## Digital micro servo for helicopter tails

**Who and why**
- Pilots of 450-class model helicopters. The gyro corrects the tail all the time, and a slow or loose servo lets it wag.
- Sold through specialist dealers, who also change gears after crashes, without soldering.

**Performance at 6 V**
- Stall torque 0.24 N m: 30 N at a horn ball 8 mm from the shaft's axis. Continuous pull 10 N.
- 0.039 s for 60° without load.
- Controlled travel ±60°, with a hard limit before anything inside overruns.
- Play at the shaft: at most 0.6°.
- 100 flying hours between gear changes.

**Supply and signal**
- 4.8 to 6 V; stall current at most 2 A.
- 760 µs centre pulses at up to 560 Hz.
- Three-wire lead to a receiver 120 mm away. Its plug takes 0.64 mm square pins at 2.54 mm pitch, supply in the middle.

**Must fit**
- Closed frame opening 24 x 12.5 mm; M2 screws at 28 x 7 mm.
- At most 23 mm below the mounting face, 12.5 mm above it to the shaft's tip, 36 mm long overall, and 13.5 mm wide above the frame.
- Horn: 25-tooth, 90° V serration, 5.0 over 4.4 mm, M2.5 centre screw.
- Mass with lead: at most 24 g.

**Environment**
- Dry air, -5 to 40 °C, constant vibration.

**Business**
- 3,000 a year.
- Shelf price about €100, so works cost at most €40.
- We are a small precision firm with CNC machining, gear cutting, grinding, sheet-metal work, 3D printing and an assembly room. Suppliers do moulding, casting, stamping, springs, heat treatment, plating, anodising and electronics.

## Design

## What the tail asks for

The horn sets the load: 30 N x 8 mm = 0.24 N m at stall, and 10 N x 8 mm = 0.08 N m for long periods. The speed is 60° / 0.039 s, about 1,550°/s or 258 rpm.

A coreless motor of 10 x 13 mm fits the frame opening upright and stalls at 2.5 mN m. A reduction of 147 at 65% efficiency makes 0.24 N m of that, and 258 rpm at the horn then takes 258 x 147, about 38,000 rpm, at the motor.

A winding of just that speed, with 1.7 A at stall, leaves nothing for gear friction. The 6 V winding therefore has fewer turns of the same wire: 44,000 rpm, the same stall torque and 1.7 x 44 / 38 = 1.97 A. It costs 16% more heat at the same pull.

## Fitting 147:1 into a narrow case

The motor stands at one end and the output shaft at the other, with the gears stacked above the motor. The position sensor sits under the output shaft, and the board lies at the bottom.

| Choice | Taken | Alternative | Why it loses |
|---|---|---|---|
| Motor | brushed coreless | brushless | needs a third half-bridge and commutation, against the €40 aim |
| Reduction | four stages | three stages | 5.3:1 each needs 42-tooth wheels at module 0.3: 12.8 mm over the tips, 14.4 with two 0.8 walls, against 13.5 allowed |
| Intermediate gears | plain bores on pins | ball bearings | six more miniature bearings, against the €40 aim |
| Sensor | potentiometer on the output | magnetic encoder | needs a magnet and a second small board under the shaft; costs more |
| Case | aluminium | moulded plastic | a 1 mm wall round the motor adds about 16 K at continuous load |

The last figure comes from (0.66 A)² x 3.0 Ω = 1.3 W, passing through 267 mm² of plastic at 0.3 W/m K.

## Four stages on two pins

Module 0.3 is our finest hob. The stages are 8:26, 8:29, 8:29 and 9:31, which gives 147.1:1. A 20° pinion of 8 teeth is undercut below a profile shift of 0.53, and one of 9 below 0.47. The pinions get 0.6 and 0.5, and their wheels the same amount negative, so centre distances stay nominal.

The first and third gears share the centre pin; the second runs on the far pin. The first wheel is dished: its teeth lie low at the motor pinion, while its web passes over a post that holds the centre pin 2.1 mm deep. The third wheel reaches over the output wheel into a 2.8 mm neck of the shaft, with 0.13 mm to spare. Gears that pass over each other are at least 0.3 mm apart, or 0.2 at full float.

Each compound gear is two pieces, because a hob cannot run out against a larger wheel. The pinion's teeth continue through its hub as stubs and drive the wheel through a toothed hole. Torque then does not depend on the 0.015 mm press fit.

## Output axis: demand against capacity

- **Torque:** 2.5 mN m x 147.1 x 0.65 = 0.24 N m. The 65% efficiency is an assumption.
- **Last mesh:** 0.24 N m / 4.65 mm = 52 N. With a form factor of 0.3, root stress is 52 / (2.2 x 0.3 x 0.3) = 260 MPa, a load for case-hardened steel.
- **First wheel:** 2.5 mN m / 1.2 mm = 2.1 N on a 0.8 mm face gives 29 MPa. C360 yields at about 124 even annealed, so brass is strong enough; its wear belongs to the 100-hour test.
- **Shaft neck:** 16 x 240 / (π x 2.8³) = 56 MPa in torsion. Horn and teeth together bend it with up to 210 N mm, which over 2.16 mm³ is another 97 MPa. Together that is 137 MPa before any notch effect: the neck's ends are drawn sharp and need a radius and a fatigue sum.
- **Centre pin:** held at both ends, it sees 55 N x 3.9 x 2.9 / 6.8 = 91 N mm from the last mesh. Over 0.17 mm³ that is 540 MPa, so it is a hardened dowel.
- **Bearings:** 5 x 8 x 2 above and 3 x 6 x 2 below, 11.5 mm apart. A 30 N pull at the shaft's tip puts 42 N on the upper one, and the teeth add up to 34 N. A push or a pull on the shaft ends on a bearing after 0.1 mm.
- **Hard limit:** a lug on the output gear meets flat slot ends in the deck at ±70°. At stall, 71 N on 0.45 x 3.2 mm gives 49 MPa. The sensor covers 200°, so it never reaches its end.

## Three case parts that find each other

The middle case carries motor, sensor, lower bearing and both pins. The pins are pressed into it and slip 1.1 mm into the cover. There the centre pin has a round 1.21 mm seat, which places the cover. The far pin has a slot of 1.21 x 1.41 mm, which sets the angle and takes up ±0.1 mm in pin spacing. Two walls on the deck guide the cover before it reaches the pins.

The cover carries the tabs, so the upper bearing's load goes into the frame within one piece. Four M1.4 x 22 screws from below clamp all three parts, with 3.1 mm of thread in the cover. Locking patches hold them against vibration.

## Pieces, materials and processes

At 3,000 a year milling needs no casting dies, and the bearing and pin seats would have to be machined in a casting anyway.

| Piece | Material | Process | What it asks of the shape |
|---|---|---|---|
| Cover, middle, bottom | 6061-T6 | milled, anodised | rounded corners; seats of cover and middle finished in one clamping each |
| Output gear | 16MnCr5 | turned, lug milled, broached, hobbed, wheel hardened, ground, plated | groove under the serration |
| Second and third wheels, all three compound pinions | 16MnCr5 | turned, wheels broached, hobbed, case-hardened, stubs ground | pinion hubs below tooth-tip diameter |
| First wheel | brass C360 | turned, broached, hobbed | dish opens downward |
| Motor pinion | 42CrMo4 | turned, broached, hobbed | through D bore |
| Retainer | PA6-GF30 | moulded | flat back as parting face |
| Grommet | NBR | moulded | side core for the lead |
| Board | FR4 | four layers, reflowed | no parts on its top under the motor |
| Insulator, label, seal | PET | die-cut | flat |

Motor, potentiometer, bearings, pins, shims, screws and plug are bought.

## Sensor, board and lead

The potentiometer's slit D shaft springs against a flat in the output gear's socket, so it adds no play. A moulded retainer presses its body into the pocket.

The motor's tags are soldered straight into the board, and their different thicknesses allow one way round only. Three thin wires from the sensor lie in a loop, long enough to solder while the motor is out. The flat lead leaves through a grommet flush with the end wall, so the servo can tip into the frame lead first. It carries at most 2 A through a 3 A plug: the board reads the motor's current over a shunt, and the firmware holds it there.

## Assembly and gear changes

1. Press the lower bearing and pins into the middle case; fit sensor and retainer from below.
2. Bond the pinion to the motor's shaft and pass the lead through its grommet. Solder lead, sensor wires and motor to the board. Glue the motor in and close the bottom, whose ledge sets board and motor while the glue cures.
3. From above, add shims, first gear and second gear, then third and output gears together.
4. Add grease, upper shims and the cover with its bearing, then drive the screws.

For a gear change the cover lifts off and no wire is touched. The same screws hold the bottom, which then hangs on two adhesive films and needs a hand under it.

## Check against the brief

| Target | Verdict |
|---|---|
| 0.24 N m stall, 30 N | 0.24 calculated at 20 °C, no margin; missed at 40 °C, where copper resists 8% more and leaves 0.22. It needs a stronger motor, or more reduction if the speed allows; then to be tested |
| 10 N continuous, up to 40 °C | to be tested for motor temperature |
| 0.039 s for 60° | to be tested with the friction of a first gear set: 44,000 / 147.1 = 299 rpm, or 0.033 s, calculated at 6 V without friction, which may take 14% of that speed |
| ±60° and hard limit | met: stops at ±70°; a full-speed hit on the stop is to be tested |
| Play 0.6° | to be tested over tolerances and wear: 0.46° at nominal sizes, from teeth, pins and journals |
| 100 hours; vibration; -5 °C | to be tested |
| 4.8 to 6 V, 2 A at stall | to be tested with the firmware: 1.97 A calculated; at -5 °C copper resists a tenth less and the motor would draw 1.97 / 0.9 = 2.2 A, so the firmware holds it to 2 A; speed and torque fall by a fifth at 4.8 V |
| 760 µs, 560 Hz | to be tested with the firmware |
| Lead and plug | met: about 145 mm outside the case for 120; JR plug for 0.64 pins at 2.54, supply in the middle |
| Frame opening | body 23.1 x 12.1 with films, met; tipping in with the lead needs an estimated 23.7 x 12.5, to be tested |
| M2 pattern and horn | met: 2.5 mm holes at 28 x 7; 25 teeth, 90°, 4.96 over 4.38 to slip into 5.0 over 4.4, M2.5 thread |
| 23 below, 12.5 above, 36 long, 13.5 wide | met: 20.5, 11.0, 32.6, 12.0 |
| 24 g | not shown yet: about 23 g, 2 of them estimated for wires and board components, which are to be weighed |
| Gear change without soldering | met for the output gear and the three compound gears; met for the motor pinion, which is bonded to the soldered motor, only by changing the whole lower half. That is on the dealers' list as a spare, with motor, sensor, board and lead soldered and glued in at the works; it costs them far more than a gear |
| €40 works cost | not costed, which must be done before release; served by the brushed motor, potentiometer and plain gear bores |

These weak spots stay open:

- The potentiometer's track wears most around neutral, where the tail works. Its maker has to be asked for the life there.
- Shaft and seams have no seals, so dust can enter; gears and track are to be inspected for it after the 100 hours.
- Along its slot the far pin stands on the deck alone: 6.5 N x 4.4 mm / 0.17 mm³ gives about 170 MPa at stall. That is little for a hardened pin, but its 1.8 mm seat in the aluminium is to be tested for loosening.
- A full-speed reversal would briefly draw near twice the stall current. The firmware holds that to 2 A too, so a reversal brakes with little more than stall torque.

design.py (build123d, millimetres) builds the pieces and their assembly, and ends with product, the parts list, where each made piece names the folder of its shop programs. Its other words: bodies: what moves as one, the first standing still; joins: how the copies of a body hold; joints: a tree, each at 0 in the pose drawn; flexible: thin and springy; couples: gears, screws, belts and cables; cables: drawn only; order: each copy with the way it comes from, and how far; show: about six seconds of the product at work; stands: false if it is held, hung or bolted down; mounted: what a wall, door or bench holds; part_of: the larger machine; yearly: how many are made in a year; spec: the ratings, loads, sizes and flows of such a product; drives: what moves each axis; tools: tool points with their payload. Part 1 of 2:

FILE: design.py
"""Digital micro tail-rotor servo: milled aluminium case, coreless motor, four spur stages, ball-raced output.

x runs across the case, y along it toward the output and the lead, z up. The three case parts, the output gear,
the retainer and the grommet share one datum, the middle of the case's underside; all heights (_Z) are taken from it.
"""
import math
from collections import namedtuple

from build123d import *


# ---- Case, outside
CASE_W, CASE_L, CASE_H, CASE_R = 12, 23, 27, 1
EDGE, FOOT_EDGE = 0.2, 0.5  # edge breaks on top and underside
LOW_SEAM_Z, HIGH_SEAM_Z = 7.6, 19.5
SLOPE_RUN, SLOPE_ANGLE = 1.4, 30  # broad chamfer over the motor end, its angle from the upright
SLOPE_Z = CASE_H - SLOPE_RUN / math.tan(math.radians(SLOPE_ANGLE))
BOSS_D, BOSS_Z, BOSS_R, BOSS_ROOT_R, BOSS_HOLE_D = 9.3, 28.3, 0.6, 0.3, 5.4
TAB_SPAN, TAB_Z, TAB_T, TAB_R = 32.6, 21.5, 1, 2
MOUNT_PITCH_X, MOUNT_PITCH_Y, MOUNT_HOLE_D, MOUNT_SLOT_W = 7, 28, 2.5, 2  # micro servo mount for M2 screws
OUTPUT_Y = 5.5

# ---- Case, inside
ROOM_W = 10.4  # the round-ended room in cover and bottom
ROOM_L = 2 * OUTPUT_Y + ROOM_W
SPIGOT_PLAY = 0.06  # deck and lips in that room, over both sides
LEAD_IN = 0.3  # chamfer on spigots and seats
TIGHT = 0.01  # interference of both bearings in their seats, and of the gear pins in the deck
END_PLAY = 0.1  # of the output shaft between its bearings, and of the gears between their shims
FLOOR_Z, LEDGE_Z, LEDGE_W = 0.8, 2.1, 0.6  # the board lies on the ledge all round
LIP_H, LIP_FROM_Y, LIP_TO_Y = 0.8, -2, 8.3
GUIDE_Z, GUIDE_FROM_Y, GUIDE_TO_Y = 21.5, -4, 2  # two walls on the deck guide the cover before it reaches the pins
CHAMBER_W, CHAMBER_Z = 8.6, 9.8  # wiring room under the potentiometer
RECESS_D, RECESS_Z, DECK_Z = 8.4, 16.6, 20.1  # the first wheel lies in the recess
POST_D, POST_Z = 3, 18.6  # stands in the recess and carries the centre pin
PINION_POCKET_D, PINION_POCKET_Z = 3.6, 17.9  # under the bridge that carries the far pin
GEAR_ROOM_Z, ROOF_Z = 24, 25.4
THIRD_ROOM_D, FAR_ROOM_D = 9.3, 4.2  # round the third wheel and the second pinion
CUTTER_R = 0.8  # inside corners of the stop slot

# ---- Screws, M1.4
SCREW_D, SCREW_PITCH, SCREW_CLEAR_D, TAP_DRILL_D = 1.4, 0.3, 1.5, 1.1
CROSS_RECESS = (1.2, 0.3, 0.4)  # long, wide, deep
SCREW_GRID = (9.1, 20.1)  # case screws, from below into the cover's corners
CASE_SCREW_L, CASE_SCREW_HEAD, SINK_D, SINK_Z = 22, (2, 0.5), 2.1, 0.6
COVER_THREAD_Z, COVER_DRILL_Z = 23.2, 23.9
RETAINER_SCREW_L, RETAINER_SCREW_HEAD, RETAINER_SCREW_X, RETAINER_SCREW_Y = 4, (2.5, 0.8), 2.8, 0.6
RETAINER_THREAD_Z, RETAINER_DRILL_Z = 12.9, 13.6

# ---- Gear train: 26/8 x 29/8 x 29/8 x 31/9 = 147.1, each wheel shifted against its pinion
BACKLASH, MOTOR_BACKLASH = 0.005, 0.04  # taken off each gear's teeth; more where the bonded motor sets the centres
Gear = namedtuple("Gear", "teeth shift face backlash", defaults=(BACKLASH,))
MODULE, PRESSURE_ANGLE = 0.3, 20
MOTOR_PINION, FIRST_WHEEL = Gear(8, 0.6, 1, MOTOR_BACKLASH), Gear(26, -0.6, 0.8)
FIRST_PINION, SECOND_WHEEL = Gear(8, 0.6, 1.5), Gear(29, -0.6, 0.8)
SECOND_PINION, THIRD_WHEEL = Gear(8, 0.6, 4.1), Gear(29, -0.6, 1.2)
THIRD_PINION, OUTPUT_WHEEL = Gear(9, 0.5, 2.5), Gear(31, -0.5, 2.2)
TOPPING = 0.09  # off a pinion's tip diameter, which leaves its teeth a land


def centres(pinion, wheel):
    return MODULE * (pinion.teeth + wheel.teeth) / 2


def tip_d(gear):
    return MODULE * (gear.teeth + 2 + 2 * gear.shift) - TOPPING * (gear.shift > 0)


CENTRE_Y = OUTPUT_Y - centres(THIRD_PINION, OUTPUT_WHEEL)
FAR_Y = CENTRE_Y - centres(SECOND_PINION, THIRD_WHEEL)
MOTOR_Y = CENTRE_Y - centres(MOTOR_PINION, FIRST_WHEEL)
PIN_D, CENTRE_PIN_L, FAR_PIN_L, PIN_TOP_Z, PIN_SEAT_Z = 1.2, 10, 8.2, 26.5, 26.6
PIN_PLAY, PIN_LEAD_IN = 0.01, 0.15  # the gears run greased on the pins, and the cover slips over their ends
DECK_SEAT_D, COVER_SEAT_D = PIN_D - TIGHT, PIN_D + PIN_PLAY
FAR_SEAT_SLOT = 0.2  # the cover's far seat is this much longer than wide, along the line of the pins, and takes up their distance
GEAR_BORE_D = PIN_D + PIN_PLAY
Seat = namedtuple("Seat", "bore across")  # a wheel's toothed hole, in which its pinion's teeth run on as stubs and drive it
FIRST_SEAT, SECOND_SEAT, THIRD_SEAT = Seat(2.15, 2.4), Seat(2.15, 2.4), Seat(2.4, 2.65)
HUB_TIGHT, HUB_PROUD = 0.015, 0.1  # each wheel is pressed on the ground tips of those stubs, which centre it
NOSE_D = 2  # the third pinion's thrust nose
CUP_D, CUP_BORE_D, CUP_DEPTH = 4.8, 3.4, 2  # the first wheel is dished over the post
PASSING_GAP = 0.3  # between gears that pass over each other; the third pinion's thrust nose is as high
GEAR_CHAMFER = 0.1
SHIM_D, SHIM_BORE_D, SHIM_T = 2.4, 1.25, 0.1
FIRST_Z = POST_Z + SHIM_T  # the end of each hub
SECOND_Z = DECK_Z + SHIM_T
THIRD_FOOT_Z = FIRST_Z + HUB_PROUD + FIRST_WHEEL.face + FIRST_PINION.face
THIRD_Z = THIRD_FOOT_Z + PASSING_GAP + THIRD_PINION.face + THIRD_WHEEL.face + HUB_PROUD

# ---- Output gear and its bearings
Bearing = namedtuple("Bearing", "bore outside width inner_land outer_land")
UPPER_BEARING, UPPER_BEARING_Z = Bearing(5, 8, 2, 5.8, 7.2), 25.9  # MR85
LOWER_BEARING, LOWER_BEARING_Z = Bearing(3, 6, 2, 3.8, 5.2), 14.4  # MR63
STEM_Z = LOWER_BEARING_Z + LOWER_BEARING.width
JOURNAL_PLAY = 0.004  # both journals are g5 and slip into their rings by hand
UPPER_JOURNAL_D, LOWER_JOURNAL_D = UPPER_BEARING.bore - JOURNAL_PLAY, LOWER_BEARING.bore - JOURNAL_PLAY
RACE_DEPTH, RACE_GAP = 0.15, 0.03
UPPER_SEAT_D, LOWER_SEAT_D = UPPER_BEARING.outside - TIGHT, LOWER_BEARING.outside - TIGHT
SEAT_GROOVE_D, SEAT_GROOVE_W = 8.1, 0.6  # the reamer runs out in this groove at the upper seat's shoulder
SHOULDER_HOLE_D, RING_RELIEF_D, RING_RELIEF_H = 5.4, 7, 0.1  # the case's shoulders touch the outer rings only
SEAT_MOUTH_D = LOWER_SEAT_D + 2 * LEAD_IN  # the lower bearing passes the deck freely, down to its lead-in
SPLINE_TEETH, SERRATION_ANGLE = 25, 90  # 5 mm 25-tooth servo horn spline, a V serration of 4.4 by 5
SPLINE_D, SPLINE_ROOT_D = 4.96, 4.38  # less the horn's clearance
SPLINE_L, SPLINE_TOP_Z, SPLINE_TAPER_H, SPLINE_TAPER_W = 3.3, 31.5, 0.5, 0.35
RUN_OUT_D, RUN_OUT_W = 4.3, 0.5  # groove under the serration, inside the boss
HORN_SCREW_D, HORN_SCREW_PITCH, HORN_SINK_D = 2.5, 0.45, 2.8  # M2.5 horn screw
HORN_THREAD_L, HORN_DRILL_D, HORN_DRILL_L = 4, 2.05, 4.8
STEM_D, WHEEL_HUB_D, WHEEL_HUB_Z = 3.7, 8.2, 20.4
OUTPUT_WHEEL_Z = THIRD_FOOT_Z + PASSING_GAP
NECK_D, COLLAR_D = 2.8, 5.6  # the third wheel runs in the neck
COLLAR_Z, COLLAR_TOP_Z = THIRD_Z - HUB_PROUD + PASSING_GAP, UPPER_BEARING_Z - END_PLAY
SOCKET_D, SOCKET_FLAT, SOCKET_L, SOCKET_MOUTH_D = 1.51, 0.45, 2.2, 1.8  # D socket for the potentiometer's shaft
SOCKET_DRILL_D, SOCKET_DRILL_L = 1.15, 2.9
SOCKET_DRILL_X = (SOCKET_FLAT - SOCKET_D / 2) / 2
LUG_W, LUG_REACH, LUG_Z, LUG_R, LUG_ROOT_R = 2, 4, 16.9, 0.4, 1.6  # the stop under the output wheel
STOP_SLOT_R = 4.4
TRAVEL, STOP_AT = 60, 70  # degrees each way: under control, and to the stops

# ---- Motor, potentiometer, board
MOTOR_D, MOTOR_L, MOTOR_Z = 10, 13, 16  # it stands on the board, which sets its height and angle
GLUE_PLAY = 0.02  # a side round the motor, and in all in its pinion
MOTOR_POCKET_D, MOTOR_POCKET_Z = MOTOR_D + 2 * GLUE_PLAY, 16.1
MOTOR_NOSE_D, MOTOR_NOSE_H, MOTOR_SHAFT_D, MOTOR_SHAFT_L = 2.4, 0.5, 1, 1.7
MOTOR_EDGE_R, BUSH_PLAY, SMALL_CHAMFER = 0.4, 0.02, 0.1  # on bought parts
MOTOR_FLAT = 0.4  # from the shaft's axis; the pinion stops where the flat ends
PINION_BORE_D, PINION_FLAT = MOTOR_SHAFT_D + GLUE_PLAY, MOTOR_FLAT + GLUE_PLAY / 2
MOTOR_CAP_H, MOTOR_FOOT_D, MOTOR_TAG_PITCH, MOTOR_TAG_L = 0.8, 3, 6.6, 1.2
MOTOR_TAG_DS, MOTOR_HOLE_DS = (0.9, 0.6), (1.1, 0.8)  # the plus tag is thicker, so the board goes on one way only
POT_D, POT_H, POT_Z, POT_POCKET_D = 8, 3.5, 13.7, 8.2
POT_PILOT_D, POT_PILOT_H = 5.36, 0.5  # centres it under the lower bearing
POT_KEY_W, POT_KEY_R, KEY_SLOT_W, KEY_SLOT_R = 1.5, 4.6, 1.6, 5.3  # clocks the track
KEY_RIB_D, KEY_RIB_R, KEY_CRUSH = 0.4, 4.35, 0.04  # a rib on each flank of the key is crushed in the slot
POT_SHAFT_D, POT_SHAFT_L, POT_BUSH_L = 1.5, 2.7, 3
# The D shaft is slit, and the tip of its flat prong presses on the socket's flat with 5 N: no play, and it slides along under 2 N.
PRONG_T, PRONG_L, PRONG_SLIT, PRONG_TIP_L, PRONG_SPRING, PRONG_RELIEF = 0.3, 2.6, 0.3, 0.6, 0.04, 0.03
POT_LUG_PITCH, POT_LUG_Y, POT_LUG_W, POT_LUG_T, POT_LUG_L = 1.4, 3.5, 0.7, 0.2, 3
RETAINER_T, RETAINER_W, RETAINER_END_Y, RETAINER_HOLE_D, RETAINER_WINDOW = 1.5, 8.2, -0.9, 1.6, (4.4, 1.2)
PAD_D, PAD_X, PAD_Y, PAD_SPRING = 1.6, 2.4, 7, 0.15  # two pads bear on the potentiometer's back and spring the retainer: 12 N
BOARD_W, BOARD_T = 10, 0.8
BOARD_L, BOARD_TOP_Z = 2 * OUTPUT_Y + BOARD_W, LEDGE_Z + BOARD_T
POWER_HOLE_D, SENSE_HOLE_D = 0.8, 0.5
LEAD_PAD_PITCH, LEAD_PAD_Y, POT_PAD_Y = 1.5, 5, 2.9
MOTOR_PADS = [(side * MOTOR_TAG_PITCH / 2, MOTOR_Y) for side in (-1, 1)]
LEAD_PADS = [(k * LEAD_PAD_PITCH, LEAD_PAD_Y) for k in (1, 0, -1)]  # signal, supply, ground
POT_PADS = [(k * POT_LUG_PITCH, POT_PAD_Y) for k in (1, 0, -1)]  # ground, wiper, 3.3 V
FILM_T, INSULATOR_W = 0.1, 8.8

# ---- Labels, left unprinted
LABEL_W, LABEL_H, LABEL_R, LABEL_Y, LABEL_Z = 9, 16, 1, -4.4, 11.3
SEAL_D, SEAL_Z = 10, 9.5

# ---- Lead, grommet and plug
WIRE_D = 1.3
POT_WIRE_D = 0.6
POT_LOOP_X, POT_LOOP_Y, POT_LOOP_R, POT_LOOP_Z, POT_LOOP_STEP = 1.6, 6.2, 2.2, 6.3, 0.7  # their slack lies in an oval over the lead
NOTCH_W, NOTCH_Z, NOTCH_FLARE, EXIT_Z = 5.6, BOARD_TOP_Z, 0.5, 4.2  # in the bottom's end wall; the lead leaves low
GROMMET_FLANGE, GROMMET_INNER_Y = 0.6, 8.9  # flush outside, so that the servo tips into its frame lead first
GROMMET_SQUEEZE = 0.2  # above and below: the closed case presses the rubber onto lead and board
PLUG_PITCH, PLUG_L, PLUG_W, PLUG_T, PLUG_KEY = 2.54, 13.8, 7.8, 2.6, 0.6  # JR servo plug for 0.64 square pins
GRIP_L, GRIP_W, GRIP_T = 3.8, 8.2, 3
WINDOW_Y, WINDOW_DEPTH, LANCE_W, LANCE_ROOT_Y, LANCE_TIP_Y, LANCE_SLIT = 7.9, 0.5, 1.6, 2.8, 6.3, 0.2
CAVITY_W, CONTACT_W = 1.9, 1.5
CONTACT_WALL, CONTACT_L, CRIMP_Y, PIN_ENTRY_W = 0.2, 6.6, 1, 0.9
PLUG_PLACE = Location((-63.8, 33.7, 5.5), (40.5, 34, -66))
LEAD_RUN = [
    ((1.1, 18, 4.6), (0.9, 0, 0.4)), ((1.7, 22.5, 5.3), (0.4, 0.1, 0.9)), ((-0.1, 25.4, 5.6), (0, 0.1, 1)),
    ((-4, 27.1, 5.4), (0, 0.1, 1)), ((-9, 28.3, 5), (0, 0.2, 1)), ((-14.2, 28.7, 4.5), (-0.1, 0.2, 1)),
    ((-20.2, 27.8, 3.9), (-0.2, 0.2, 1)), ((-26.5, 26.5, 3.3), (-0.2, 0.1, 1)), ((-32.9, 24.9, 2.8), (-0.2, 0.1, 1)),
    ((-38.9, 23.8, 2.4), (-0.2, 0.1, 1)), ((-43.3, 22.5, 2.2), (-0.1, 0.2, 1)), ((-46.3, 21.1, 2.1), (0, 0.5, 0.9)),
    ((-48.2, 21.3, 2.1), (0.1, 0.6, 0.8)), ((-48.4, 23.4, 2.2), (-0.1, 0.3, 1)), ((-46.8, 26.4, 2.5), (-0.1, 0, 1)),
    ((-45.3, 30.8, 3), (0, 0, 1)), ((-43.3, 36.2, 3.6), (0, 0, 1)), ((-40.3, 42.4, 4.2), (-0.1, 0.1, 1)),
    ((-37.8, 46.4, 4.6), (-0.3, 0.2, 0.9)), ((-37.5, 48.2, 4.8), (-0.3, 0.6, 0.8)), ((-39.4, 47.8, 4.9), (-0.3, 0.7, 0.7)),
    ((-43.1, 45.4, 5), (-0.3, 0.6, 0.7)), ((-47.1, 42.6, 5.1), (-0.4, 0.3, 0.9)), ((-51.8, 40, 5.3), (-0.3, 0.3, 0.9)),
    ((-56.8, 37.1, 6), (-0.2, 0.4, 0.9)), ((-61.3, 34.2, 7.1), (-0.2, 0.4, 0.9)), ((-64.6, 31.6, 7.9), (-0.2, 0.4, 0.9)),
]
LEAD_FOLDS = [
    [(-2.1, -6.3, 2.8), (-2.5, -9.1, 2.8), (-2.9, -9.8, 1.5), (-2.9, -8.5, 0.3), (-2.6, -4, 0)],
    [(-0.7, -6.8, 2.8), (-0.8, -9.9, 2.8), (-0.8, -10.9, 1.5), (-0.6, -9.6, 0.3), (-0.2, -4, 0)],
    [(0.6, -7, 2.7), (0.9, -9.9, 2.7), (1.4, -10.9, 1.5), (1.8, -9.6, 0.3), (2.2, -4, 0)],
]

UP = (Align.CENTER, Align.CENTER, Align.MIN)
DOWN = (Align.CENTER, Align.CENTER, Align.MAX)


def level(z):
    return Plane.XY.offset(z)


def polar(radius, degrees):
    return radius * math.cos(math.radians(degrees)), radius * math.sin(math.radians(degrees))


def rim(part, z, y, d):
    """The edges at height z that lie on a circle of diameter d about (0, y)."""
    return [e for e in part.edges().filter_by(GeomType.CIRCLE) if (e.arc_center - Vector(0, y, z)).length < 1e-4 and abs(2 * e.radius - d) < 1e-4]


def d_shape(diameter, flat):
    """A circle with a flat on its +x side."""
    with BuildSketch() as shape:
        Circle(diameter / 2)
        split(bisect_by=Plane.YZ.offset(flat), keep=Keep.BOTTOM)
    return shape.sketch


def tooth_gaps(gear):
    """The involute gaps of a gear, as a hob cuts them; a tooth stands on +x."""
    pitch_r, pressure = MODULE * gear.teeth / 2, math.radians(PRESSURE_ANGLE)
    base_r, root_r = pitch_r * math.cos(pressure), pitch_r + MODULE * (gear.shift - 1.25)
    thickness = MODULE * (math.pi / 2 + 2 * gear.shift * math.tan(pressure)) - gear.backlash

    def half_gap(r):
        roll = math.acos(min(base_r / r, 1))
        return 180 / gear.teeth - math.degrees(thickness / 2 / pitch_r + math.tan(pressure) - pressure - math.tan(roll) + roll)

    start_r, end_r = max(base_r, root_r), tip_d(gear) / 2 + 0.05 * MODULE
    radii = [start_r + (end_r - start_r) * share for share in (0, 0.1, 0.3, 0.65, 1)]
    with BuildSketch() as gap:
        with BuildLine():
            for side in (1, -1):
                flank = [polar(r, side * half_gap(r)) for r in radii]
                ThreePointArc(*flank[:3])
                ThreePointArc(*flank[2:])
                Line(flank[-1], (end_r + MODULE, 0))
                if root_r < base_r:
                    Line(polar(root_r, side * half_gap(start_r)), flank[0])
            ThreePointArc(polar(root_r, half_gap(start_r)), (root_r, 0), polar(root_r, -half_gap(start_r)))
        make_face()
    with BuildSketch() as gaps:
        with PolarLocations(0, gear.teeth, 180 / gear.teeth):
            add(gap.sketch)
    return gaps.sketch


# ---------------------------------------------------------------- case


def make_gear_cover():
    with BuildPart() as cover:
        with BuildSketch(level(HIGH_SEAM_Z)):
            RectangleRounded(CASE_W, CASE_L, CASE_R)
        extrude(amount=CASE_H - HIGH_SEAM_Z)
        chamfer(cover.edges().group_by(Axis.Z)[-1], EDGE)
        with BuildSketch(Plane.YZ):  # broad chamfer
            Polygon((-CASE_L / 2, SLOPE_Z), (SLOPE_RUN - CASE_L / 2, CASE_H), (-CASE_L / 2, CASE_H), align=None)
        extrude(amount=CASE_W, both=True, mode=Mode.SUBTRACT)
        with BuildSketch(level(TAB_Z)):  # both mounting tabs
            RectangleRounded(CASE_W, TAB_SPAN, TAB_R)
            with GridLocations(MOUNT_PITCH_X, MOUNT_PITCH_Y, 2, 2):
                Circle(MOUNT_HOLE_D / 2, mode=Mode.SUBTRACT)
            with GridLocations(0, TAB_SPAN, 1, 2):
                SlotCenterToCenter(TAB_SPAN - MOUNT_PITCH_Y, MOUNT_SLOT_W, rotation=90, mode=Mode.SUBTRACT)
        extrude(amount=-TAB_T)
        with Locations((0, OUTPUT_Y, CASE_H)):  # bearing boss
            Cylinder(BOSS_D / 2, BOSS_Z - CASE_H, align=UP)
        fillet(rim(cover.part, BOSS_Z, OUTPUT_Y, BOSS_D), BOSS_R)
        fillet(rim(cover.part, CASE_H, OUTPUT_Y, BOSS_D), BOSS_ROOT_R)
        with BuildSketch(level(HIGH_SEAM_Z)):  # gear room
            SlotOverall(ROOM_L, ROOM_W, rotation=90)
        extrude(amount=GEAR_ROOM_Z - HIGH_SEAM_Z, mode=Mode.SUBTRACT)
        chamfer(cover.faces().sort_by(Axis.Z)[0].inner_wires()[0].edges(), EDGE)
        with Locations((0, OUTPUT_Y, GEAR_ROOM_Z)):  # seat of the upper bearing, N7
            seat_h = UPPER_BEARING_Z + UPPER_BEARING.width - GEAR_ROOM_Z
            Cylinder(UPPER_SEAT_D / 2, seat_h, align=UP, mode=Mode.SUBTRACT)
            Cylinder(RING_RELIEF_D / 2, seat_h + RING_RELIEF_H, align=UP, mode=Mode.SUBTRACT)
            Cylinder(BOSS_HOLE_D / 2, BOSS_Z - GEAR_ROOM_Z, align=UP, mode=Mode.SUBTRACT)
            with Locations((0, 0, seat_h)):
                Cylinder(SEAT_GROOVE_D / 2, SEAT_GROOVE_W, align=DOWN, mode=Mode.SUBTRACT)
        chamfer(rim(cover.part, GEAR_ROOM_Z, OUTPUT_Y, UPPER_SEAT_D), LEAD_IN)
        with BuildSketch(level(GEAR_ROOM_Z)):  # room for the third wheel and the second pinion
            with Locations((0, CENTRE_Y)):
                Circle(THIRD_ROOM_D / 2)
            with Locations((0, FAR_Y)):
                Circle(FAR_ROOM_D / 2)
        extrude(amount=ROOF_Z - GEAR_ROOM_Z, mode=Mode.SUBTRACT)
        with BuildSketch(level(ROOF_Z)):  # pin seats: the hole places the cover, the slot's flanks clock it and bear the teeth's driving force
            with Locations((0, CENTRE_Y)):
                Circle(COVER_SEAT_D / 2)
            with Locations((0, FAR_Y)):
                SlotCenterToCenter(FAR_SEAT_SLOT, COVER_SEAT_D, rotation=90)
        extrude(amount=PIN_SEAT_Z - ROOF_Z, mode=Mode.SUBTRACT)
        chamfer(cover.edges(Select.LAST).group_by(Axis.Z)[0], PIN_LEAD_IN)
        with Locations((0, 0, HIGH_SEAM_Z)), GridLocations(*SCREW_GRID, 2, 2):  # M1.4 corners
            Cylinder(SCREW_D / 2, COVER_THREAD_Z - HIGH_SEAM_Z, align=UP, mode=Mode.SUBTRACT)
            Cylinder(TAP_DRILL_D / 2, COVER_DRILL_Z - HIGH_SEAM_Z, align=UP, mode=Mode.SUBTRACT)
    return cover.part


def side_walls(seam_z, height, from_y, to_y):
    """Two walls that stand from a seam into the next case part's room, led in at their free edges."""
    with BuildPart() as walls:
        with BuildSketch(level(seam_z)):
            SlotOverall(ROOM_L - SPIGOT_PLAY, ROOM_W - SPIGOT_PLAY, rotation=90)
        extrude(amount=height)
        chamfer(walls.edges().group_by(Axis.Z)[-1 if height > 0 else 0], LEAD_IN)
        with Locations((0, (from_y + to_y) / 2, seam_z)):
            Box(CASE_W, to_y - from_y, CASE_H, mode=Mode.INTERSECT)
        with BuildSketch(level(seam_z)), Locations((0, (OUTPUT_Y + MOTOR_Y) / 2)):
            SlotCenterToCenter(OUTPUT_Y - MOTOR_Y, CHAMBER_W, rotation=90)
        extrude(amount=height, mode=Mode.SUBTRACT)
    return walls.part


def make_middle_case():
    lips = side_walls(LOW_SEAM_Z, -LIP_H, LIP_FROM_Y, LIP_TO_Y)
    guides = side_walls(HIGH_SEAM_Z, GUIDE_Z - HIGH_SEAM_Z, GUIDE_FROM_Y, GUIDE_TO_Y)
    with BuildPart() as case:
        with BuildSketch(level(LOW_SEAM_Z)):
            RectangleRounded(CASE_W, CASE_L, CASE_R)
        extrude(amount=HIGH_SEAM_Z - LOW_SEAM_Z)
        with BuildSketch(level(HIGH_SEAM_Z)):  # the deck stands up into the cover and guides it
            SlotOverall(ROOM_L - SPIGOT_PLAY, ROOM_W - SPIGOT_PLAY, rotation=90)
        extrude(amount=DECK_Z - HIGH_SEAM_Z)
        add([lips, guides])
        with Locations((0, CENTRE_Y, RECESS_Z)):  # recess for the first wheel, and the post in it
            Cylinder(RECESS_D / 2, DECK_Z - RECESS_Z, align=UP, mode=Mode.SUBTRACT)
            Cylinder(POST_D / 2, POST_Z - RECESS_Z, align=UP)
        with Locations((0, OUTPUT_Y, RECESS_Z)):  # seat of the lower bearing, N7, led in all round
            Cylinder(SEAT_MOUTH_D / 2, DECK_Z - RECESS_Z, align=UP, mode=Mode.SUBTRACT)
            Cone(LOWER_SEAT_D / 2, SEAT_MOUTH_D / 2, LEAD_IN, align=DOWN, mode=Mode.SUBTRACT)
            Cylinder(LOWER_SEAT_D / 2, RECESS_Z - LOWER_BEARING_Z, align=DOWN, mode=Mode.SUBTRACT)
            Cylinder(SHOULDER_HOLE_D / 2, RECESS_Z - POT_Z, align=DOWN, mode=Mode.SUBTRACT)
        with BuildSketch(Plane((0, OUTPUT_Y, DECK_Z), x_dir=(0, 1, 0), z_dir=(0, 0, 1))) as slot:  # the stop lug's sides meet this slot's ends flat
            with BuildLine():
                half_angle = STOP_AT + math.degrees(math.asin(LUG_W / 2 / STOP_SLOT_R))
                arc = CenterArc((0, 0), STOP_SLOT_R, -half_angle, 2 * half_angle)
                Polyline(arc @ 0, *(polar(LUG_W / 2, side * (STOP_AT + 90)) for side in (-1, 1)), arc @ 1)
            make_face()
            fillet(slot.vertices().sort_by(Axis.X)[2:], CUTTER_R)
        extrude(amount=RECESS_Z - DECK_Z, mode=Mode.SUBTRACT)
        for y, length, mouth_z in ((CENTRE_Y, CENTRE_PIN_L, POST_Z), (FAR_Y, FAR_PIN_L, DECK_Z)):  # pin seats
            with Locations((0, y, mouth_z)):
                CounterSinkHole(DECK_SEAT_D / 2, DECK_SEAT_D / 2 + PIN_LEAD_IN, mouth_z - PIN_TOP_Z + length, 90)
        with Locations((0, MOTOR_Y, LOW_SEAM_Z)):  # motor pocket, and the pinion's, which opens into the recess
            Cylinder(MOTOR_POCKET_D / 2, MOTOR_POCKET_Z - LOW_SEAM_Z, align=UP, mode=Mode.SUBTRACT)
            Cylinder(PINION_POCKET_D / 2, PINION_POCKET_Z - LOW_SEAM_Z, align=UP, mode=Mode.SUBTRACT)
            Cone(MOTOR_POCKET_D / 2 + LEAD_IN, MOTOR_POCKET_D / 2, LEAD_IN, align=UP, mode=Mode.SUBTRACT)
        with BuildSketch(level(CHAMBER_Z)):  # wiring room
            with Locations((0, (OUTPUT_Y + MOTOR_Y) / 2)):
                SlotCenterToCenter(OUTPUT_Y - MOTOR_Y, CHAMBER_W, rotation=90)
        extrude(amount=LOW_SEAM_Z - CHAMBER_Z, mode=Mode.SUBTRACT)
        with BuildSketch(level(CHAMBER_Z)):  # potentiometer pocket with its key slot
            with Locations((0, OUTPUT_Y)):
                Circle(POT_POCKET_D / 2)
                SlotCenterPoint((0, -POT_D / 2), (0, KEY_SLOT_W / 2 - KEY_SLOT_R), KEY_SLOT_W)
        extrude(amount=POT_Z - CHAMBER_Z, mode=Mode.SUBTRACT)
        with Locations((0, OUTPUT_Y, CHAMBER_Z)):  # its lead-in
            Cone(CHAMBER_W / 2, POT_POCKET_D / 2, (CHAMBER_W - POT_POCKET_D) / 2, align=UP, mode=Mode.SUBTRACT)
        with Locations((0, RETAINER_SCREW_Y, CHAMBER_Z)), GridLocations(2 * RETAINER_SCREW_X, 0, 2, 1):  # M1.4 for the retainer
            Cylinder(SCREW_D / 2, RETAINER_THREAD_Z - CHAMBER_Z, align=UP, mode=Mode.SUBTRACT)
            Cylinder(TAP_DRILL_D / 2, RETAINER_DRILL_Z - CHAMBER_Z, align=UP, mode=Mode.SUBTRACT)
        with GridLocations(*SCREW_GRID, 2, 2):
            Cylinder(SCREW_CLEAR_D / 2, HIGH_SEAM_Z, align=UP, mode=Mode.SUBTRACT)
    return case.part


def notch():
    """The grommet's way through the end wall, in plan; its flared mouth keeps the rubber from being pushed in."""
    side = [(NOTCH_W / 2, GROMMET_INNER_Y), (NOTCH_W / 2, CASE_L / 2 - NOTCH_FLARE), (NOTCH_W / 2 + NOTCH_FLARE, CASE_L / 2)]
    with BuildSketch() as plan:
        Polygon(*side, *((-x, y) for x, y in reversed(side)), align=None)
    return plan.sketch


def make_bottom_case():
    with BuildPart() as case:
        with BuildSketch():
            RectangleRounded(CASE_W, CASE_L, CASE_R)
        extrude(amount=LOW_SEAM_Z)
        chamfer(case.edges().group_by(Axis.Z)[0], FOOT_EDGE)
        with BuildSketch(level(LOW_SEAM_Z)):  # room for the board
            SlotOverall(ROOM_L, ROOM_W, rotation=90)
        extrude(amount=LEDGE_Z - LOW_SEAM_Z, mode=Mode.SUBTRACT)
        with BuildSketch(level(LEDGE_Z)):  # well for the parts under the board
            SlotOverall(ROOM_L - 2 * LEDGE_W, ROOM_W - 2 * LEDGE_W, rotation=90)
        extrude(amount=FLOOR_Z - LEDGE_Z, mode=Mode.SUBTRACT)
        extrude(level(NOTCH_Z) * notch(), LOW_SEAM_Z - NOTCH_Z, dir=(0, 0, 1), mode=Mode.SUBTRACT)
        with GridLocations(*SCREW_GRID, 2, 2):
            Cylinder(SCREW_CLEAR_D / 2, LOW_SEAM_Z, align=UP, mode=Mode.SUBTRACT)
            Cylinder(SINK_D / 2, SINK_Z, align=UP, mode=Mode.SUBTRACT)
    return case.part


# ---------------------------------------------------------------- gears


def output_profile():
    """Radius and height of each corner of the turned output gear, from the lower journal's end to the spline's tip."""
    wheel_top, spline_z = OUTPUT_WHEEL_Z + OUTPUT_WHEEL.face, SPLINE_TOP_Z - SPLINE_L
    corners = [
        (LOWER_JOURNAL_D - 2 * EDGE, LOWER_BEARING_Z), (LOWER_JOURNAL_D, LOWER_BEARING_Z + EDGE), (LOWER_JOURNAL_D, STEM_Z),
        (STEM_D, STEM_Z), (STEM_D, WHEEL_HUB_Z), (WHEEL_HUB_D, WHEEL_HUB_Z), (WHEEL_HUB_D, OUTPUT_WHEEL_Z),
        (tip_d(OUTPUT_WHEEL), OUTPUT_WHEEL_Z), (tip_d(OUTPUT_WHEEL), wheel_top), (NECK_D, wheel_top), (NECK_D, COLLAR_Z),
        (COLLAR_D, COLLAR_Z), (COLLAR_D, COLLAR_TOP_Z), (UPPER_JOURNAL_D, COLLAR_TOP_Z),
        (UPPER_JOURNAL_D, spline_z - RUN_OUT_W), (RUN_OUT_D, spline_z - RUN_OUT_W), (RUN_OUT_D, spline_z), (SPLINE_D, spline_z),
        (SPLINE_D, SPLINE_TOP_Z - SPLINE_TAPER_H), (SPLINE_D - 2 * SPLINE_TAPER_W, SPLINE_TOP_Z)]
    return [(d / 2, z) for d, z in corners]


def serration_groove():
    """The corners of the spline's groove on +x, carried out to where its flanks meet those of its neighbours."""
    flank, half_pitch = math.radians(SERRATION_ANGLE / 2), 180 / SPLINE_TEETH
    crest_r = SPLINE_ROOT_D / 2 * math.sin(flank) / math.sin(flank - math.radians(half_pitch))
    return [polar(crest_r, -half_pitch), (SPLINE_ROOT_D / 2, 0), polar(crest_r, half_pitch)]


def make_output_gear():
    with BuildPart() as gear:
        with BuildSketch(Plane.XZ):
            Polygon((0, LOWER_BEARING_Z), *output_profile(), (0, SPLINE_TOP_Z), align=None)
        revolve(axis=Axis.Z)
        with BuildSketch(level(LUG_Z)) as lug:  # stop lug, blended into the stem
            Circle(STEM_D / 2)
            Rectangle(LUG_REACH, LUG_W, align=(Align.MIN, Align.CENTER))
            fillet(lug.vertices().group_by(Axis.X)[-1], LUG_R)
            fillet(lug.vertices().filter_by_position(Axis.X, 0, STEM_D / 2), LUG_ROOT_R)
        extrude(amount=WHEEL_HUB_Z - LUG_Z)
        extrude(level(OUTPUT_WHEEL_Z) * tooth_gaps(OUTPUT_WHEEL), OUTPUT_WHEEL.face, dir=(0, 0, 1), mode=Mode.SUBTRACT)
        with BuildSketch(level(SPLINE_TOP_Z)), PolarLocations(0, SPLINE_TEETH):  # serration
            Polygon(*reversed(serration_groove()), align=None)
        extrude(amount=-SPLINE_L, mode=Mode.SUBTRACT)
        with Locations((0, 0, SPLINE_TOP_Z)):
            CounterSinkHole(HORN_SCREW_D / 2, HORN_SINK_D / 2, HORN_THREAD_L, 90)
            Hole(HORN_DRILL_D / 2, HORN_DRILL_L)
        extrude(level(LOWER_BEARING_Z) * d_shape(SOCKET_D, SOCKET_FLAT), SOCKET_L, dir=(0, 0, 1), mode=Mode.SUBTRACT)  # socket
        with Locations((0, 0, LOWER_BEARING_Z)):  # its lead-in
            Cone(SOCKET_MOUTH_D / 2, 0, SOCKET_MOUTH_D / 2, align=UP, mode=Mode.SUBTRACT)
        with Locations((SOCKET_DRILL_X, 0, LOWER_BEARING_Z)):  # its pilot leaves room for the chips
            Cylinder(SOCKET_DRILL_D / 2, SOCKET_DRILL_L, align=UP, mode=Mode.SUBTRACT)
    return gear.part


def hub_d(seat):
    return seat.across + HUB_TIGHT


def pinion_profile(gear, wheel, seat, nose=0):
    """Radius and height of each corner of a turned pinion, from the end of the hub that takes its wheel."""
    hub_r, shoulder = hub_d(seat) / 2, HUB_PROUD + wheel.face
    end = shoulder + gear.face
    corners = [(hub_r - GEAR_CHAMFER, 0), (hub_r, GEAR_CHAMFER), (hub_r, shoulder), (tip_d(gear) / 2, shoulder), (tip_d(gear) / 2, end)]
    return corners + ([(NOSE_D / 2, end), (NOSE_D / 2, end + nose)] if nose else [])


def pinion(gear, wheel, seat, nose=0):
    """Its teeth run on through the hub, and its bore is led in at both ends."""
    corners = pinion_profile(gear, wheel, seat, nose)
    length, bore_r, mouth_r = corners[-1][1], GEAR_BORE_D / 2, GEAR_BORE_D / 2 + GEAR_CHAMFER
    with BuildPart() as part:
        with BuildSketch(Plane.XZ):
            Polygon((mouth_r, 0), *corners, (mouth_r, length), (bore_r, length - GEAR_CHAMFER), (bore_r, GEAR_CHAMFER), align=None)
        revolve(axis=Axis.Z)
        extrude(tooth_gaps(gear), HUB_PROUD + wheel.face + gear.face, dir=(0, 0, 1), mode=Mode.SUBTRACT)
    return part.part


def toothed_hole(its_pinion, seat):
    """The section of a pinion's stubs; the bore clears their roots."""
    with BuildSketch() as hole:
        Circle(seat.across / 2)
        add(tooth_gaps(its_pinion), mode=Mode.SUBTRACT)
        Circle(seat.bore / 2)
    return hole.sketch


def wheel(gear, its_pinion, seat):
    """A flat gear, led in on the side that is pressed on first."""
    with BuildPart() as part:
        Cylinder(tip_d(gear) / 2, gear.face, align=UP)
        with Locations((0, 0, gear.face)):
            CounterSinkHole(seat.bore / 2, seat.across / 2 + GEAR_CHAMFER, counter_sink_angle=90)
        extrude(toothed_hole(its_pinion, seat), gear.face, dir=(0, 0, 1), mode=Mode.SUBTRACT)
        extrude(tooth_gaps(gear), gear.face, dir=(0, 0, 1), mode=Mode.SUBTRACT)
    return part.part


def make_motor_pinion():
    face, mouth_r = MOTOR_PINION.face, PINION_BORE_D / 2 + GEAR_CHAMFER
    with BuildPart() as part:
        with BuildSketch():
            Circle(tip_d(MOTOR_PINION) / 2)
            add(tooth_gaps(MOTOR_PINION), mode=Mode.SUBTRACT)
            add(d_shape(PINION_BORE_D, PINION_FLAT), mode=Mode.SUBTRACT)  # slips on the flatted shaft, and is bonded there
        extrude(amount=face)
        with Locations((0, 0, face)):  # lead-in
            Cone(MOTOR_FLAT, mouth_r, mouth_r - MOTOR_FLAT, align=DOWN, mode=Mode.SUBTRACT)
    return part.part


def make_first_wheel():
    """Dished: the teeth lie low at the motor's pinion, and the web, as thick as they are wide, above the post."""
    height = CUP_DEPTH + FIRST_WHEEL.face
    with BuildPart() as part:
        Cylinder(tip_d(FIRST_WHEEL) / 2, FIRST_WHEEL.face, align=UP)
        extrude(tooth_gaps(FIRST_WHEEL), FIRST_WHEEL.face, dir=(0, 0, 1), mode=Mode.SUBTRACT)
        Cylinder(CUP_D / 2, height, align=UP)
        Cylinder(CUP_BORE_D / 2, CUP_DEPTH, align=UP, mode=Mode.SUBTRACT)
        with Locations((0, 0, height)):
            CounterSinkHole(FIRST_SEAT.bore / 2, FIRST_SEAT.across / 2 + GEAR_CHAMFER, counter_sink_angle=90)
        extrude(toothed_hole(FIRST_PINION, FIRST_SEAT), height, dir=(0, 0, 1), mode=Mode.SUBTRACT)
    return part.part


def make_first_pinion():
    return pinion(FIRST_PINION, FIRST_WHEEL, FIRST_SEAT)


def make_second_wheel():
    return wheel(SECOND_WHEEL, SECOND_PINION, SECOND_SEAT)


def make_second_pinion():
    return pinion(SECOND_PINION, SECOND_WHEEL, SECOND_SEAT)


def make_third_wheel():
    return wheel(THIRD_WHEEL, THIRD_PINION, THIRD_SEAT)


def make_third_pinion():
    return pinion(THIRD_PINION, THIRD_WHEEL, THIRD_SEAT, PASSING_GAP)


# ---------------------------------------------------------------- small made pieces


def make_retainer():
    with BuildPart() as retainer:
        with BuildSketch(level(CHAMBER_Z)):
            with Locations((0, OUTPUT_Y)):
                Circle(RETAINER_W / 2)
                Rectangle(RETAINER_W, OUTPUT_Y - RETAINER_END_Y, align=(Align.CENTER, Align.MAX))
            with Locations((0, MOTOR_Y)):  # clears the motor
                Circle(MOTOR_POCKET_D / 2 + EDGE, mode=Mode.SUBTRACT)
            with Locations((0, RETAINER_SCREW_Y)), GridLocations(2 * RETAINER_SCREW_X, 0, 2, 1):
                Circle(RETAINER_HOLE_D / 2, mode=Mode.SUBTRACT)
            with Locations((0, POT_LUG_Y)):  # the potentiometer's lugs pass through
                SlotOverall(*RETAINER_WINDOW, mode=Mode.SUBTRACT)
        extrude(amount=-RETAINER_T)
        with Locations((0, PAD_Y, CHAMBER_Z)), GridLocations(2 * PAD_X, 0, 2, 1):  # pads
            Cylinder(PAD_D / 2, POT_Z - POT_H - CHAMBER_Z + PAD_SPRING, align=UP)
    return retainer.part


def make_grommet():
    with BuildPart() as grommet:
        with BuildSketch(level(NOTCH_Z - GROMMET_SQUEEZE)):
            with Locations((0, GROMMET_INNER_Y)):  # inner flange: shaped to the room's end, it holds the board down
                Rectangle(NOTCH_W + 2 * GROMMET_FLANGE, CASE_L, align=(Align.CENTER, Align.MIN))
            with Locations((0, OUTPUT_Y)):
                Circle(ROOM_W / 2, mode=Mode.INTERSECT)
            add(notch())
        extrude(amount=LOW_SEAM_Z - NOTCH_Z + 2 * GROMMET_SQUEEZE)
        with BuildSketch(Plane.XZ), Locations((0, EXIT_Z)):  # slot for the flat lead
            SlotCenterToCenter(2 * WIRE_D, WIRE_D)
        extrude(amount=-CASE_L, mode=Mode.SUBTRACT)
    return grommet.part


def make_control_board():
    with BuildPart() as board:
        with BuildSketch():
            SlotOverall(BOARD_L, BOARD_W, rotation=90)
            for place, hole_d in zip(MOTOR_PADS, MOTOR_HOLE_DS):
                with Locations(place):
                    Circle(hole_d / 2, mode=Mode.SUBTRACT)
            with Locations(*LEAD_PADS):
                Circle(POWER_HOLE_D / 2, mode=Mode.SUBTRACT)
            with Locations(*POT_PADS):
                Circle(SENSE_HOLE_D / 2, mode=Mode.SUBTRACT)
        extrude(amount=BOARD_T)
    return board.part


def make_insulator():
    with BuildPart() as film:
        with BuildSketch():
            SlotCenterToCenter(2 * OUTPUT_Y, INSULATOR_W, rotation=90)
        extrude(amount=FILM_T)
    return film.part


def make_side_label():
    with BuildPart() as film:
        with BuildSketch():
            RectangleRounded(LABEL_H, LABEL_W, LABEL_R)
        extrude(amount=FILM_T)
    return film.part


def make_round_seal():
    with BuildPart() as film:
        Cylinder(SEAL_D / 2, FILM_T, align=UP)
    return film.part


# ---------------------------------------------------------------- bought pieces


def make_motor_can():
    with BuildPart() as can:
        Cylinder(MOTOR_D / 2, MOTOR_L, align=DOWN)
        fillet(can.edges().group_by(Axis.Z)[-1], MOTOR_EDGE_R)
        Cylinder(MOTOR_NOSE_D / 2, MOTOR_NOSE_H, align=UP)
        with Locations((0, 0, -MOTOR_L)):  # brush cap: a foot that stands on the board, and two solder tags
            Cylinder(MOTOR_FOOT_D / 2, MOTOR_Z - MOTOR_L - BOARD_TOP_Z, align=DOWN)
            for (x, _), tag_d in zip(MOTOR_PADS, MOTOR_TAG_DS):
                with Locations((x, 0)):
                    Cylinder(tag_d / 2, MOTOR_TAG_L, align=DOWN)
        Hole(MOTOR_SHAFT_D / 2 + BUSH_PLAY, MOTOR_L - MOTOR_CAP_H)
    return can.part


def make_motor_rotor():
    with BuildPart() as shaft:
        with Locations((0, 0, MOTOR_SHAFT_L)):
            Cylinder(MOTOR_SHAFT_D / 2, MOTOR_SHAFT_L + MOTOR_L - MOTOR_CAP_H, align=DOWN)
        chamfer(shaft.edges().group_by(Axis.Z)[-1], SMALL_CHAMFER)
        with Locations((MOTOR_FLAT, 0, MOTOR_SHAFT_L)):
            Box(MOTOR_SHAFT_D, MOTOR_SHAFT_D, MOTOR_PINION.face, align=(Align.MIN, Align.CENTER, Align.MAX), mode=Mode.SUBTRACT)
    return shaft.part


def make_potentiometer_body():
    with BuildPart() as body:
        with BuildSketch():
            Circle(POT_D / 2)
            Rectangle(POT_KEY_W, POT_KEY_R, align=(Align.CENTER, Align.MAX))
        extrude(amount=-POT_H)
        chamfer(body.edges().group_by(Axis.Z)[-1], EDGE)
        with Locations((0, -KEY_RIB_R, -POT_H)), GridLocations(KEY_SLOT_W + 2 * KEY_CRUSH - KEY_RIB_D, 0, 2, 1):  # crush ribs, pointed at the top
            Cylinder(KEY_RIB_D / 2, POT_H - 2 * KEY_RIB_D, align=UP)
            with Locations((0, 0, POT_H - 2 * KEY_RIB_D)):
                Cone(KEY_RIB_D / 2, 0, KEY_RIB_D, align=UP)
        Cylinder(POT_PILOT_D / 2, POT_PILOT_H, align=UP)
        chamfer(body.edges().group_by(Axis.Z)[-1], EDGE)
        with Locations((0, POT_LUG_Y - OUTPUT_Y, -POT_H)), GridLocations(POT_LUG_PITCH, 0, 3, 1):
            Box(POT_LUG_W, POT_LUG_T, POT_LUG_L, align=DOWN)
        Hole(POT_SHAFT_D / 2 + BUSH_PLAY, POT_BUSH_L)
    return body.part


def make_potentiometer_shaft():
    back, tip, root_z = SOCKET_FLAT - PRONG_RELIEF, SOCKET_FLAT + PRONG_SPRING, POT_SHAFT_L - PRONG_L
    with BuildPart() as shaft:
        with Locations((0, 0, POT_SHAFT_L)):
            Cylinder(POT_SHAFT_D / 2, POT_SHAFT_L + POT_BUSH_L, align=DOWN)
        chamfer(shaft.edges().group_by(Axis.Z)[-1], EDGE)
        with BuildSketch(Plane.XZ):
            Polygon((back, root_z), (POT_SHAFT_D, root_z), (POT_SHAFT_D, POT_SHAFT_L), (tip - SMALL_CHAMFER, POT_SHAFT_L), (tip, POT_SHAFT_L - EDGE),
                    (tip, POT_SHAFT_L - PRONG_TIP_L), (back, POT_SHAFT_L - PRONG_TIP_L - EDGE), align=None)  # the flat, raised at its tip
            with Locations((back - PRONG_T, root_z)):  # slit
                Rectangle(PRONG_SLIT, PRONG_L, align=(Align.MAX, Align.MIN))
        extrude(amount=POT_SHAFT_D, both=True, mode=Mode.SUBTRACT)
    return shaft.part


def inner_ring(bearing):
    with BuildPart() as ring:
        Cylinder(bearing.inner_land / 2, bearing.width, align=UP)
        Hole(bearing.bore / 2)
        chamfer(rim(ring.part, 0, 0, bearing.bore) + rim(ring.part, bearing.width, 0, bearing.bore), SMALL_CHAMFER)
    return ring.part


def outer_ring(bearing):
    with BuildPart() as ring:
        Cylinder(bearing.outside / 2, bearing.width, align=UP)
        chamfer(ring.edges().filter_by(GeomType.CIRCLE), SMALL_CHAMFER)
        with Locations((0, 0, 0), (0, 0, bearing.width)):
            Hole(bearing.outer_land / 2, RACE_DEPTH)
        Hole(bearing.inner_land / 2 + RACE_GAP)
    return ring.part


def dowel(d, length):
    with BuildPart() as pin:
        Cylinder(d / 2, length, align=UP)
        chamfer(pin.edges().filter_by(GeomType.CIRCLE), d / 10)
    return pin.part


def make_shim():
    with BuildPart() as shim:
        Cylinder(SHIM_D / 2, SHIM_T, align=UP)
        Hole(SHIM_BORE_D / 2)
    return shim.part


def screw(length, head_d, head_h):
    with BuildPart() as part:
        Cylinder(head_d / 2, head_h, align=UP)
        fillet(part.edges().group_by(Axis.Z)[-1], EDGE)
        Cylinder(SCREW_D / 2, length, align=DOWN)
        chamfer(part.edges().group_by(Axis.Z)[0], SCREW_PITCH / 2)
        with Locations((0, 0, head_h)), PolarLocations(0, 2, angular_range=180):  # cross recess
            Box(*CROSS_RECESS, align=DOWN, mode=Mode.SUBTRACT)
    return part.part

def make_plug_housing():
    ahead = (Align.CENTER, Align.MIN, Align.MAX)
    with BuildPart() as plug:
        with Locations((0, 0, PLUG_T / 2)):
            Box(PLUG_W, PLUG_L, PLUG_T, align=ahead)
            chamfer(plug.edges().filter_by(Axis.Y).group_by(Axis.Z)[0], PLUG_KEY)  # the bevels that key it
            Box(GRIP_W, GRIP_L, GRIP_T, align=ahead)
        with Locations((0, GRIP_L, PLUG_T / 2)):  # window across the face
            Box(PLUG_W, WINDOW_Y - GRIP_L, WINDOW_DEPTH, align=ahead, mode=Mode.SUBTRACT)
        with GridLocations(PLUG_PITCH, 0, 3, 1):
            with Locations((0, 0, CAVITY_W / 2)):
                Box(CAVITY_W, LANCE_TIP_Y, CAVITY_W, align=ahead, mode=Mode.SUBTRACT)
            with Locations((0, LANCE_TIP_Y, CONTACT_W / 2)):
                Box(CONTACT_W, CONTACT_L, CONTACT_W, align=ahead, mode=Mode.SUBTRACT)
            with Locations((0, 0, PIN_ENTRY_W / 2)):
                Box(PIN_ENTRY_W, PLUG_L, PIN_ENTRY_W, align=ahead, mode=Mode.SUBTRACT)
            with Locations((0, LANCE_ROOT_Y, PLUG_T / 2)):  # a lance holds each contact in
                Box(LANCE_W + 2 * LANCE_SLIT, WINDOW_Y - LANCE_ROOT_Y, (PLUG_T - CONTACT_W) / 2, align=ahead, mode=Mode.SUBTRACT)
                Box(LANCE_W, LANCE_TIP_Y - LANCE_ROOT_Y, WINDOW_DEPTH, align=ahead)
    return plug.part


def make_plug_contact():
    with BuildPart() as contact:
        with BuildSketch(Plane.XZ.offset(-LANCE_TIP_Y)):  # socket for the pin
            RectangleRounded(CONTACT_W, CONTACT_W, CONTACT_WALL)
            Rectangle(CONTACT_W - 2 * CONTACT_WALL, CONTACT_W - 2 * CONTACT_WALL, mode=Mode.SUBTRACT)
        extrude(amount=-CONTACT_L)
        with BuildSketch(Plane.XZ.offset(-LANCE_TIP_Y)):  # crimp barrel
            Circle(CONTACT_W / 2)
            Circle(WIRE_D / 2, mode=Mode.SUBTRACT)
        extrude(amount=LANCE_TIP_Y - CRIMP_Y)
    return contact.part


# ---------------------------------------------------------------- wiring


def smooth(points, first, last):
    """Stations of a wire on the case, each heading midway between its two stretches."""
    points = [Vector(p) for p in points]
    ways = [(b - a).normalized() for a, b in zip(points, points[1:])]
    ways = [Vector(first), *((a + b).normalized() for a, b in zip(ways, ways[1:])), Vector(last)]
    return [["case", [round(v, 2) for v in p], [round(v, 3) for v in w]] for p, w in zip(points, ways)]


def lead_wire(index):
    """0 orange, 1 red, 2 brown: from the board through the grommet to a contact in the plug."""
    side = 1 - index
    inside = [["case", [*LEAD_PADS[index], BOARD_TOP_Z], [0, 0.8, 0.6]], ["case", [side * WIRE_D, GROMMET_INNER_Y, EXIT_Z], [0, 1, 0]]]
    run = [Vector(at) + Vector(across).normalized() * side * WIRE_D for at, across in LEAD_RUN]
    into_plug = [*LEAD_FOLDS[index], (-side * PLUG_PITCH, -1, 0)]
    plug = Plane(PLUG_PLACE)
    points = [(side * WIRE_D, CASE_L / 2 + WIRE_D, EXIT_Z), *run, *map(plug.from_local_coords, into_plug)]
    crimp = plug.from_local_coords((-side * PLUG_PITCH, GRIP_L, 0))
    return inside + smooth(points, (0, 1, 0), plug.y_dir) + [["case", [round(v, 2) for v in crimp], [round(v, 3) for v in plug.y_dir]]]


def pot_wire(index):
    """From its lug once round the wiring room to its pad: long enough to be soldered while the motor is out of its pocket."""
    x, y = POT_PADS[index]
    lug_z, z, end_x = POT_Z - POT_H - POT_LUG_L, POT_LOOP_Z + (1 - index) * POT_LOOP_STEP, POT_LOOP_X + POT_LOOP_R
    stations = [
        ((x, POT_LUG_Y, lug_z), (POT_LOOP_R / 2, 0, z - lug_z)),
        ((end_x, POT_LOOP_Y, z), (0, 1, 0)),
        *(((side * POT_LOOP_X, POT_LOOP_Y + POT_LOOP_R, z), (-1, 0, 0)) for side in (1, -1)),
        ((-end_x, POT_LOOP_Y, z), (0, -1, 0)),
        ((x, y, BOARD_TOP_Z), (0, 0, -1))]
    return [["case", [round(v, 2) for v in at], [round(v, 3) for v in Vector(way).normalized()]] for at, way in stations]


def on_axis(y, z, turn=0, over=False):
    """On a shaft at y, turned about it; over: upside down."""
    return Location((0, y, z), (0, 0, turn)) * Location((0, 0, 0), (180 * over, 0, 0))


if __name__ == "__main__":
    shim, contact = make_shim(), make_plug_contact()
    case_screw, retainer_screw = screw(CASE_SCREW_L, *CASE_SCREW_HEAD), screw(RETAINER_SCREW_L, *RETAINER_SCREW_HEAD)
    over = Rotation(180, 0, 0)
    assembly = Compound(children=[
        Location() * make_middle_case(),  # Middle case-1
        Location() * make_gear_cover(),  # Gear cover-1
        Location() * make_bottom_case(),  # Bottom case-1
        *[Pos(0, 0, SINK_Z) * place * over * case_screw for place in GridLocations(*SCREW_GRID, 2, 2)],  # Case screw
        on_axis(MOTOR_Y, MOTOR_Z) * make_motor_can(),  # Motor can-1
        on_axis(MOTOR_Y, MOTOR_Z, 90) * make_motor_rotor(),  # Motor rotor-1
        on_axis(MOTOR_Y, MOTOR_Z + MOTOR_SHAFT_L, 90, over=True) * make_motor_pinion(),  # Motor pinion-1
        on_axis(CENTRE_Y, PIN_TOP_Z - CENTRE_PIN_L) * dowel(PIN_D, CENTRE_PIN_L),  # Centre pin-1
        on_axis(FAR_Y, PIN_TOP_Z - FAR_PIN_L) * dowel(PIN_D, FAR_PIN_L),  # Far pin-1
        *[on_axis(y, z) * shim for y, z in ((CENTRE_Y, POST_Z), (FAR_Y, DECK_Z), (CENTRE_Y, ROOF_Z - SHIM_T), (FAR_Y, ROOF_Z - SHIM_T))],  # Shim
        on_axis(CENTRE_Y, FIRST_Z, -90) * make_first_pinion(),  # First pinion-1
        on_axis(CENTRE_Y, FIRST_Z + HUB_PROUD - CUP_DEPTH) * make_first_wheel(),  # First wheel-1
        on_axis(FAR_Y, SECOND_Z, 90) * make_second_pinion(),  # Second pinion-1
        on_axis(FAR_Y, SECOND_Z + HUB_PROUD, -90) * make_second_wheel(),  # Second wheel-1
        on_axis(CENTRE_Y, THIRD_Z, 90, over=True) * make_third_pinion(),  # Third pinion-1
        on_axis(CENTRE_Y, THIRD_Z - HUB_PROUD, 90, over=True) * make_third_wheel(),  # Third wheel-1
        on_axis(OUTPUT_Y, 0, 90) * make_output_gear(),  # Output gear-1
        on_axis(OUTPUT_Y, UPPER_BEARING_Z) * outer_ring(UPPER_BEARING),  # Upper bearing outer ring-1
        on_axis(OUTPUT_Y, UPPER_BEARING_Z) * inner_ring(UPPER_BEARING),  # Upper bearing inner ring-1
        on_axis(OUTPUT_Y, LOWER_BEARING_Z) * outer_ring(LOWER_BEARING),  # Lower bearing outer ring-1
        on_axis(OUTPUT_Y, LOWER_BEARING_Z) * inner_ring(LOWER_BEARING),  # Lower bearing inner ring-1
        on_axis(OUTPUT_Y, POT_Z) * make_potentiometer_body(),  # Potentiometer body-1
        on_axis(OUTPUT_Y, POT_Z, 90) * make_potentiometer_shaft(),  # Potentiometer shaft-1
        Location() * make_retainer(),  # Retainer-1
        *[Pos(side * RETAINER_SCREW_X, RETAINER_SCREW_Y, CHAMBER_Z - RETAINER_T) * over * retainer_screw for side in (-1, 1)],  # Retainer screw
        Pos(0, 0, LEDGE_Z) * make_control_board(),  # Control board-1
        Pos(0, 0, FLOOR_Z) * make_insulator(),  # Insulator-1
        Location() * make_grommet(),  # Grommet-1
        Location((-CASE_W / 2, LABEL_Y, LABEL_Z), (0, -90, 0)) * make_side_label(),  # Side label-1
        Location((0, -CASE_L / 2, SEAL_Z), (90, 0, 0)) * make_round_seal(),  # Round seal-1
        PLUG_PLACE * make_plug_housing(),  # Plug housing-1
        *[PLUG_PLACE * Pos(k * PLUG_PITCH, 0, 0) * contact for k in (-1, 0, 1)],  # Plug contact
    ])

MOTOR = "coreless DC motor 10 x 13, flatted shaft 1, 6 V, 44000 rpm, stall 2.5 mN m at 1.97 A"
POTENTIOMETER = "servo potentiometer 8 mm, 5k linear, 200 deg, slit D shaft 1.5"
PLUG = "JR servo plug, 3 poles, 2.54 pitch, 6 V 3 A"
MR85, MR63 = "miniature ball bearing MR85, 5 x 8 x 2", "miniature ball bearing MR63, 3 x 6 x 2"
GEAR_STEEL = "case-hardening steel 16MnCr5"
ABOVE, BELOW = [0, 0, 1], [0, 0, -1]


def male_thread(length):
    return [{"male": True, "d": SCREW_D, "pitch": SCREW_PITCH, "from": [0, 0, 0], "to": [0, 0, -length]}]


def shaft(name, y, z, **more):
    return {"name": name, "type": "hinge", "on": "case", "moves": name, "at": [0, y, z], "axis": [0, 0, 1], **more}


def mesh(follows, drive, small, large, between):
    return {"follows": follows, "drive": drive, "ratio": -large.teeth / small.teeth, "between": between}


product = {
    "name": "Digital micro tail-rotor servo",
    "yearly": 3000,
    "pieces": {
        "Gear cover": {"folder": "gear_cover", "material": "aluminium 6061-T6", "finish": "silver anodised aluminium"},
        "Middle case": {"folder": "middle_case", "material": "aluminium 6061-T6", "finish": "#9c2232 anodised aluminium"},
        "Bottom case": {"folder": "bottom_case", "material": "aluminium 6061-T6", "finish": "silver anodised aluminium"},
        "Output gear": {"folder": "output_gear", "material": GEAR_STEEL, "finish": "nickel"},
        "Third wheel": {"folder": "third_wheel", "material": GEAR_STEEL, "finish": "steel"},
        "Third pinion": {"folder": "third_pinion", "material": GEAR_STEEL, "finish": "steel"},
        "Second wheel": {"folder": "second_wheel", "material": GEAR_STEEL, "finish": "steel"},
        "Second pinion": {"folder": "second_pinion", "material": GEAR_STEEL, "finish": "steel"},
        "First wheel": {"folder": "first_wheel", "material": "brass C360", "finish": "brass"},
        "First pinion": {"folder": "first_pinion", "material": GEAR_STEEL, "finish": "steel"},
        "Motor pinion": {"folder": "motor_pinion", "material": "alloy steel 42CrMo4", "finish": "steel"},
        "Retainer": {"folder": "retainer", "material": "PA6-GF30", "finish": "black plastic", "flexible": True},  # a leaf, sprung by its pads
        "Grommet": {"folder": "grommet", "material": "rubber NBR", "finish": "black rubber"},
        "Control board": {"folder": "control_board", "material": "FR4", "finish": "green"},
        "Insulator": {"folder": "insulator", "material": "PET", "finish": "#c8861e plastic"},
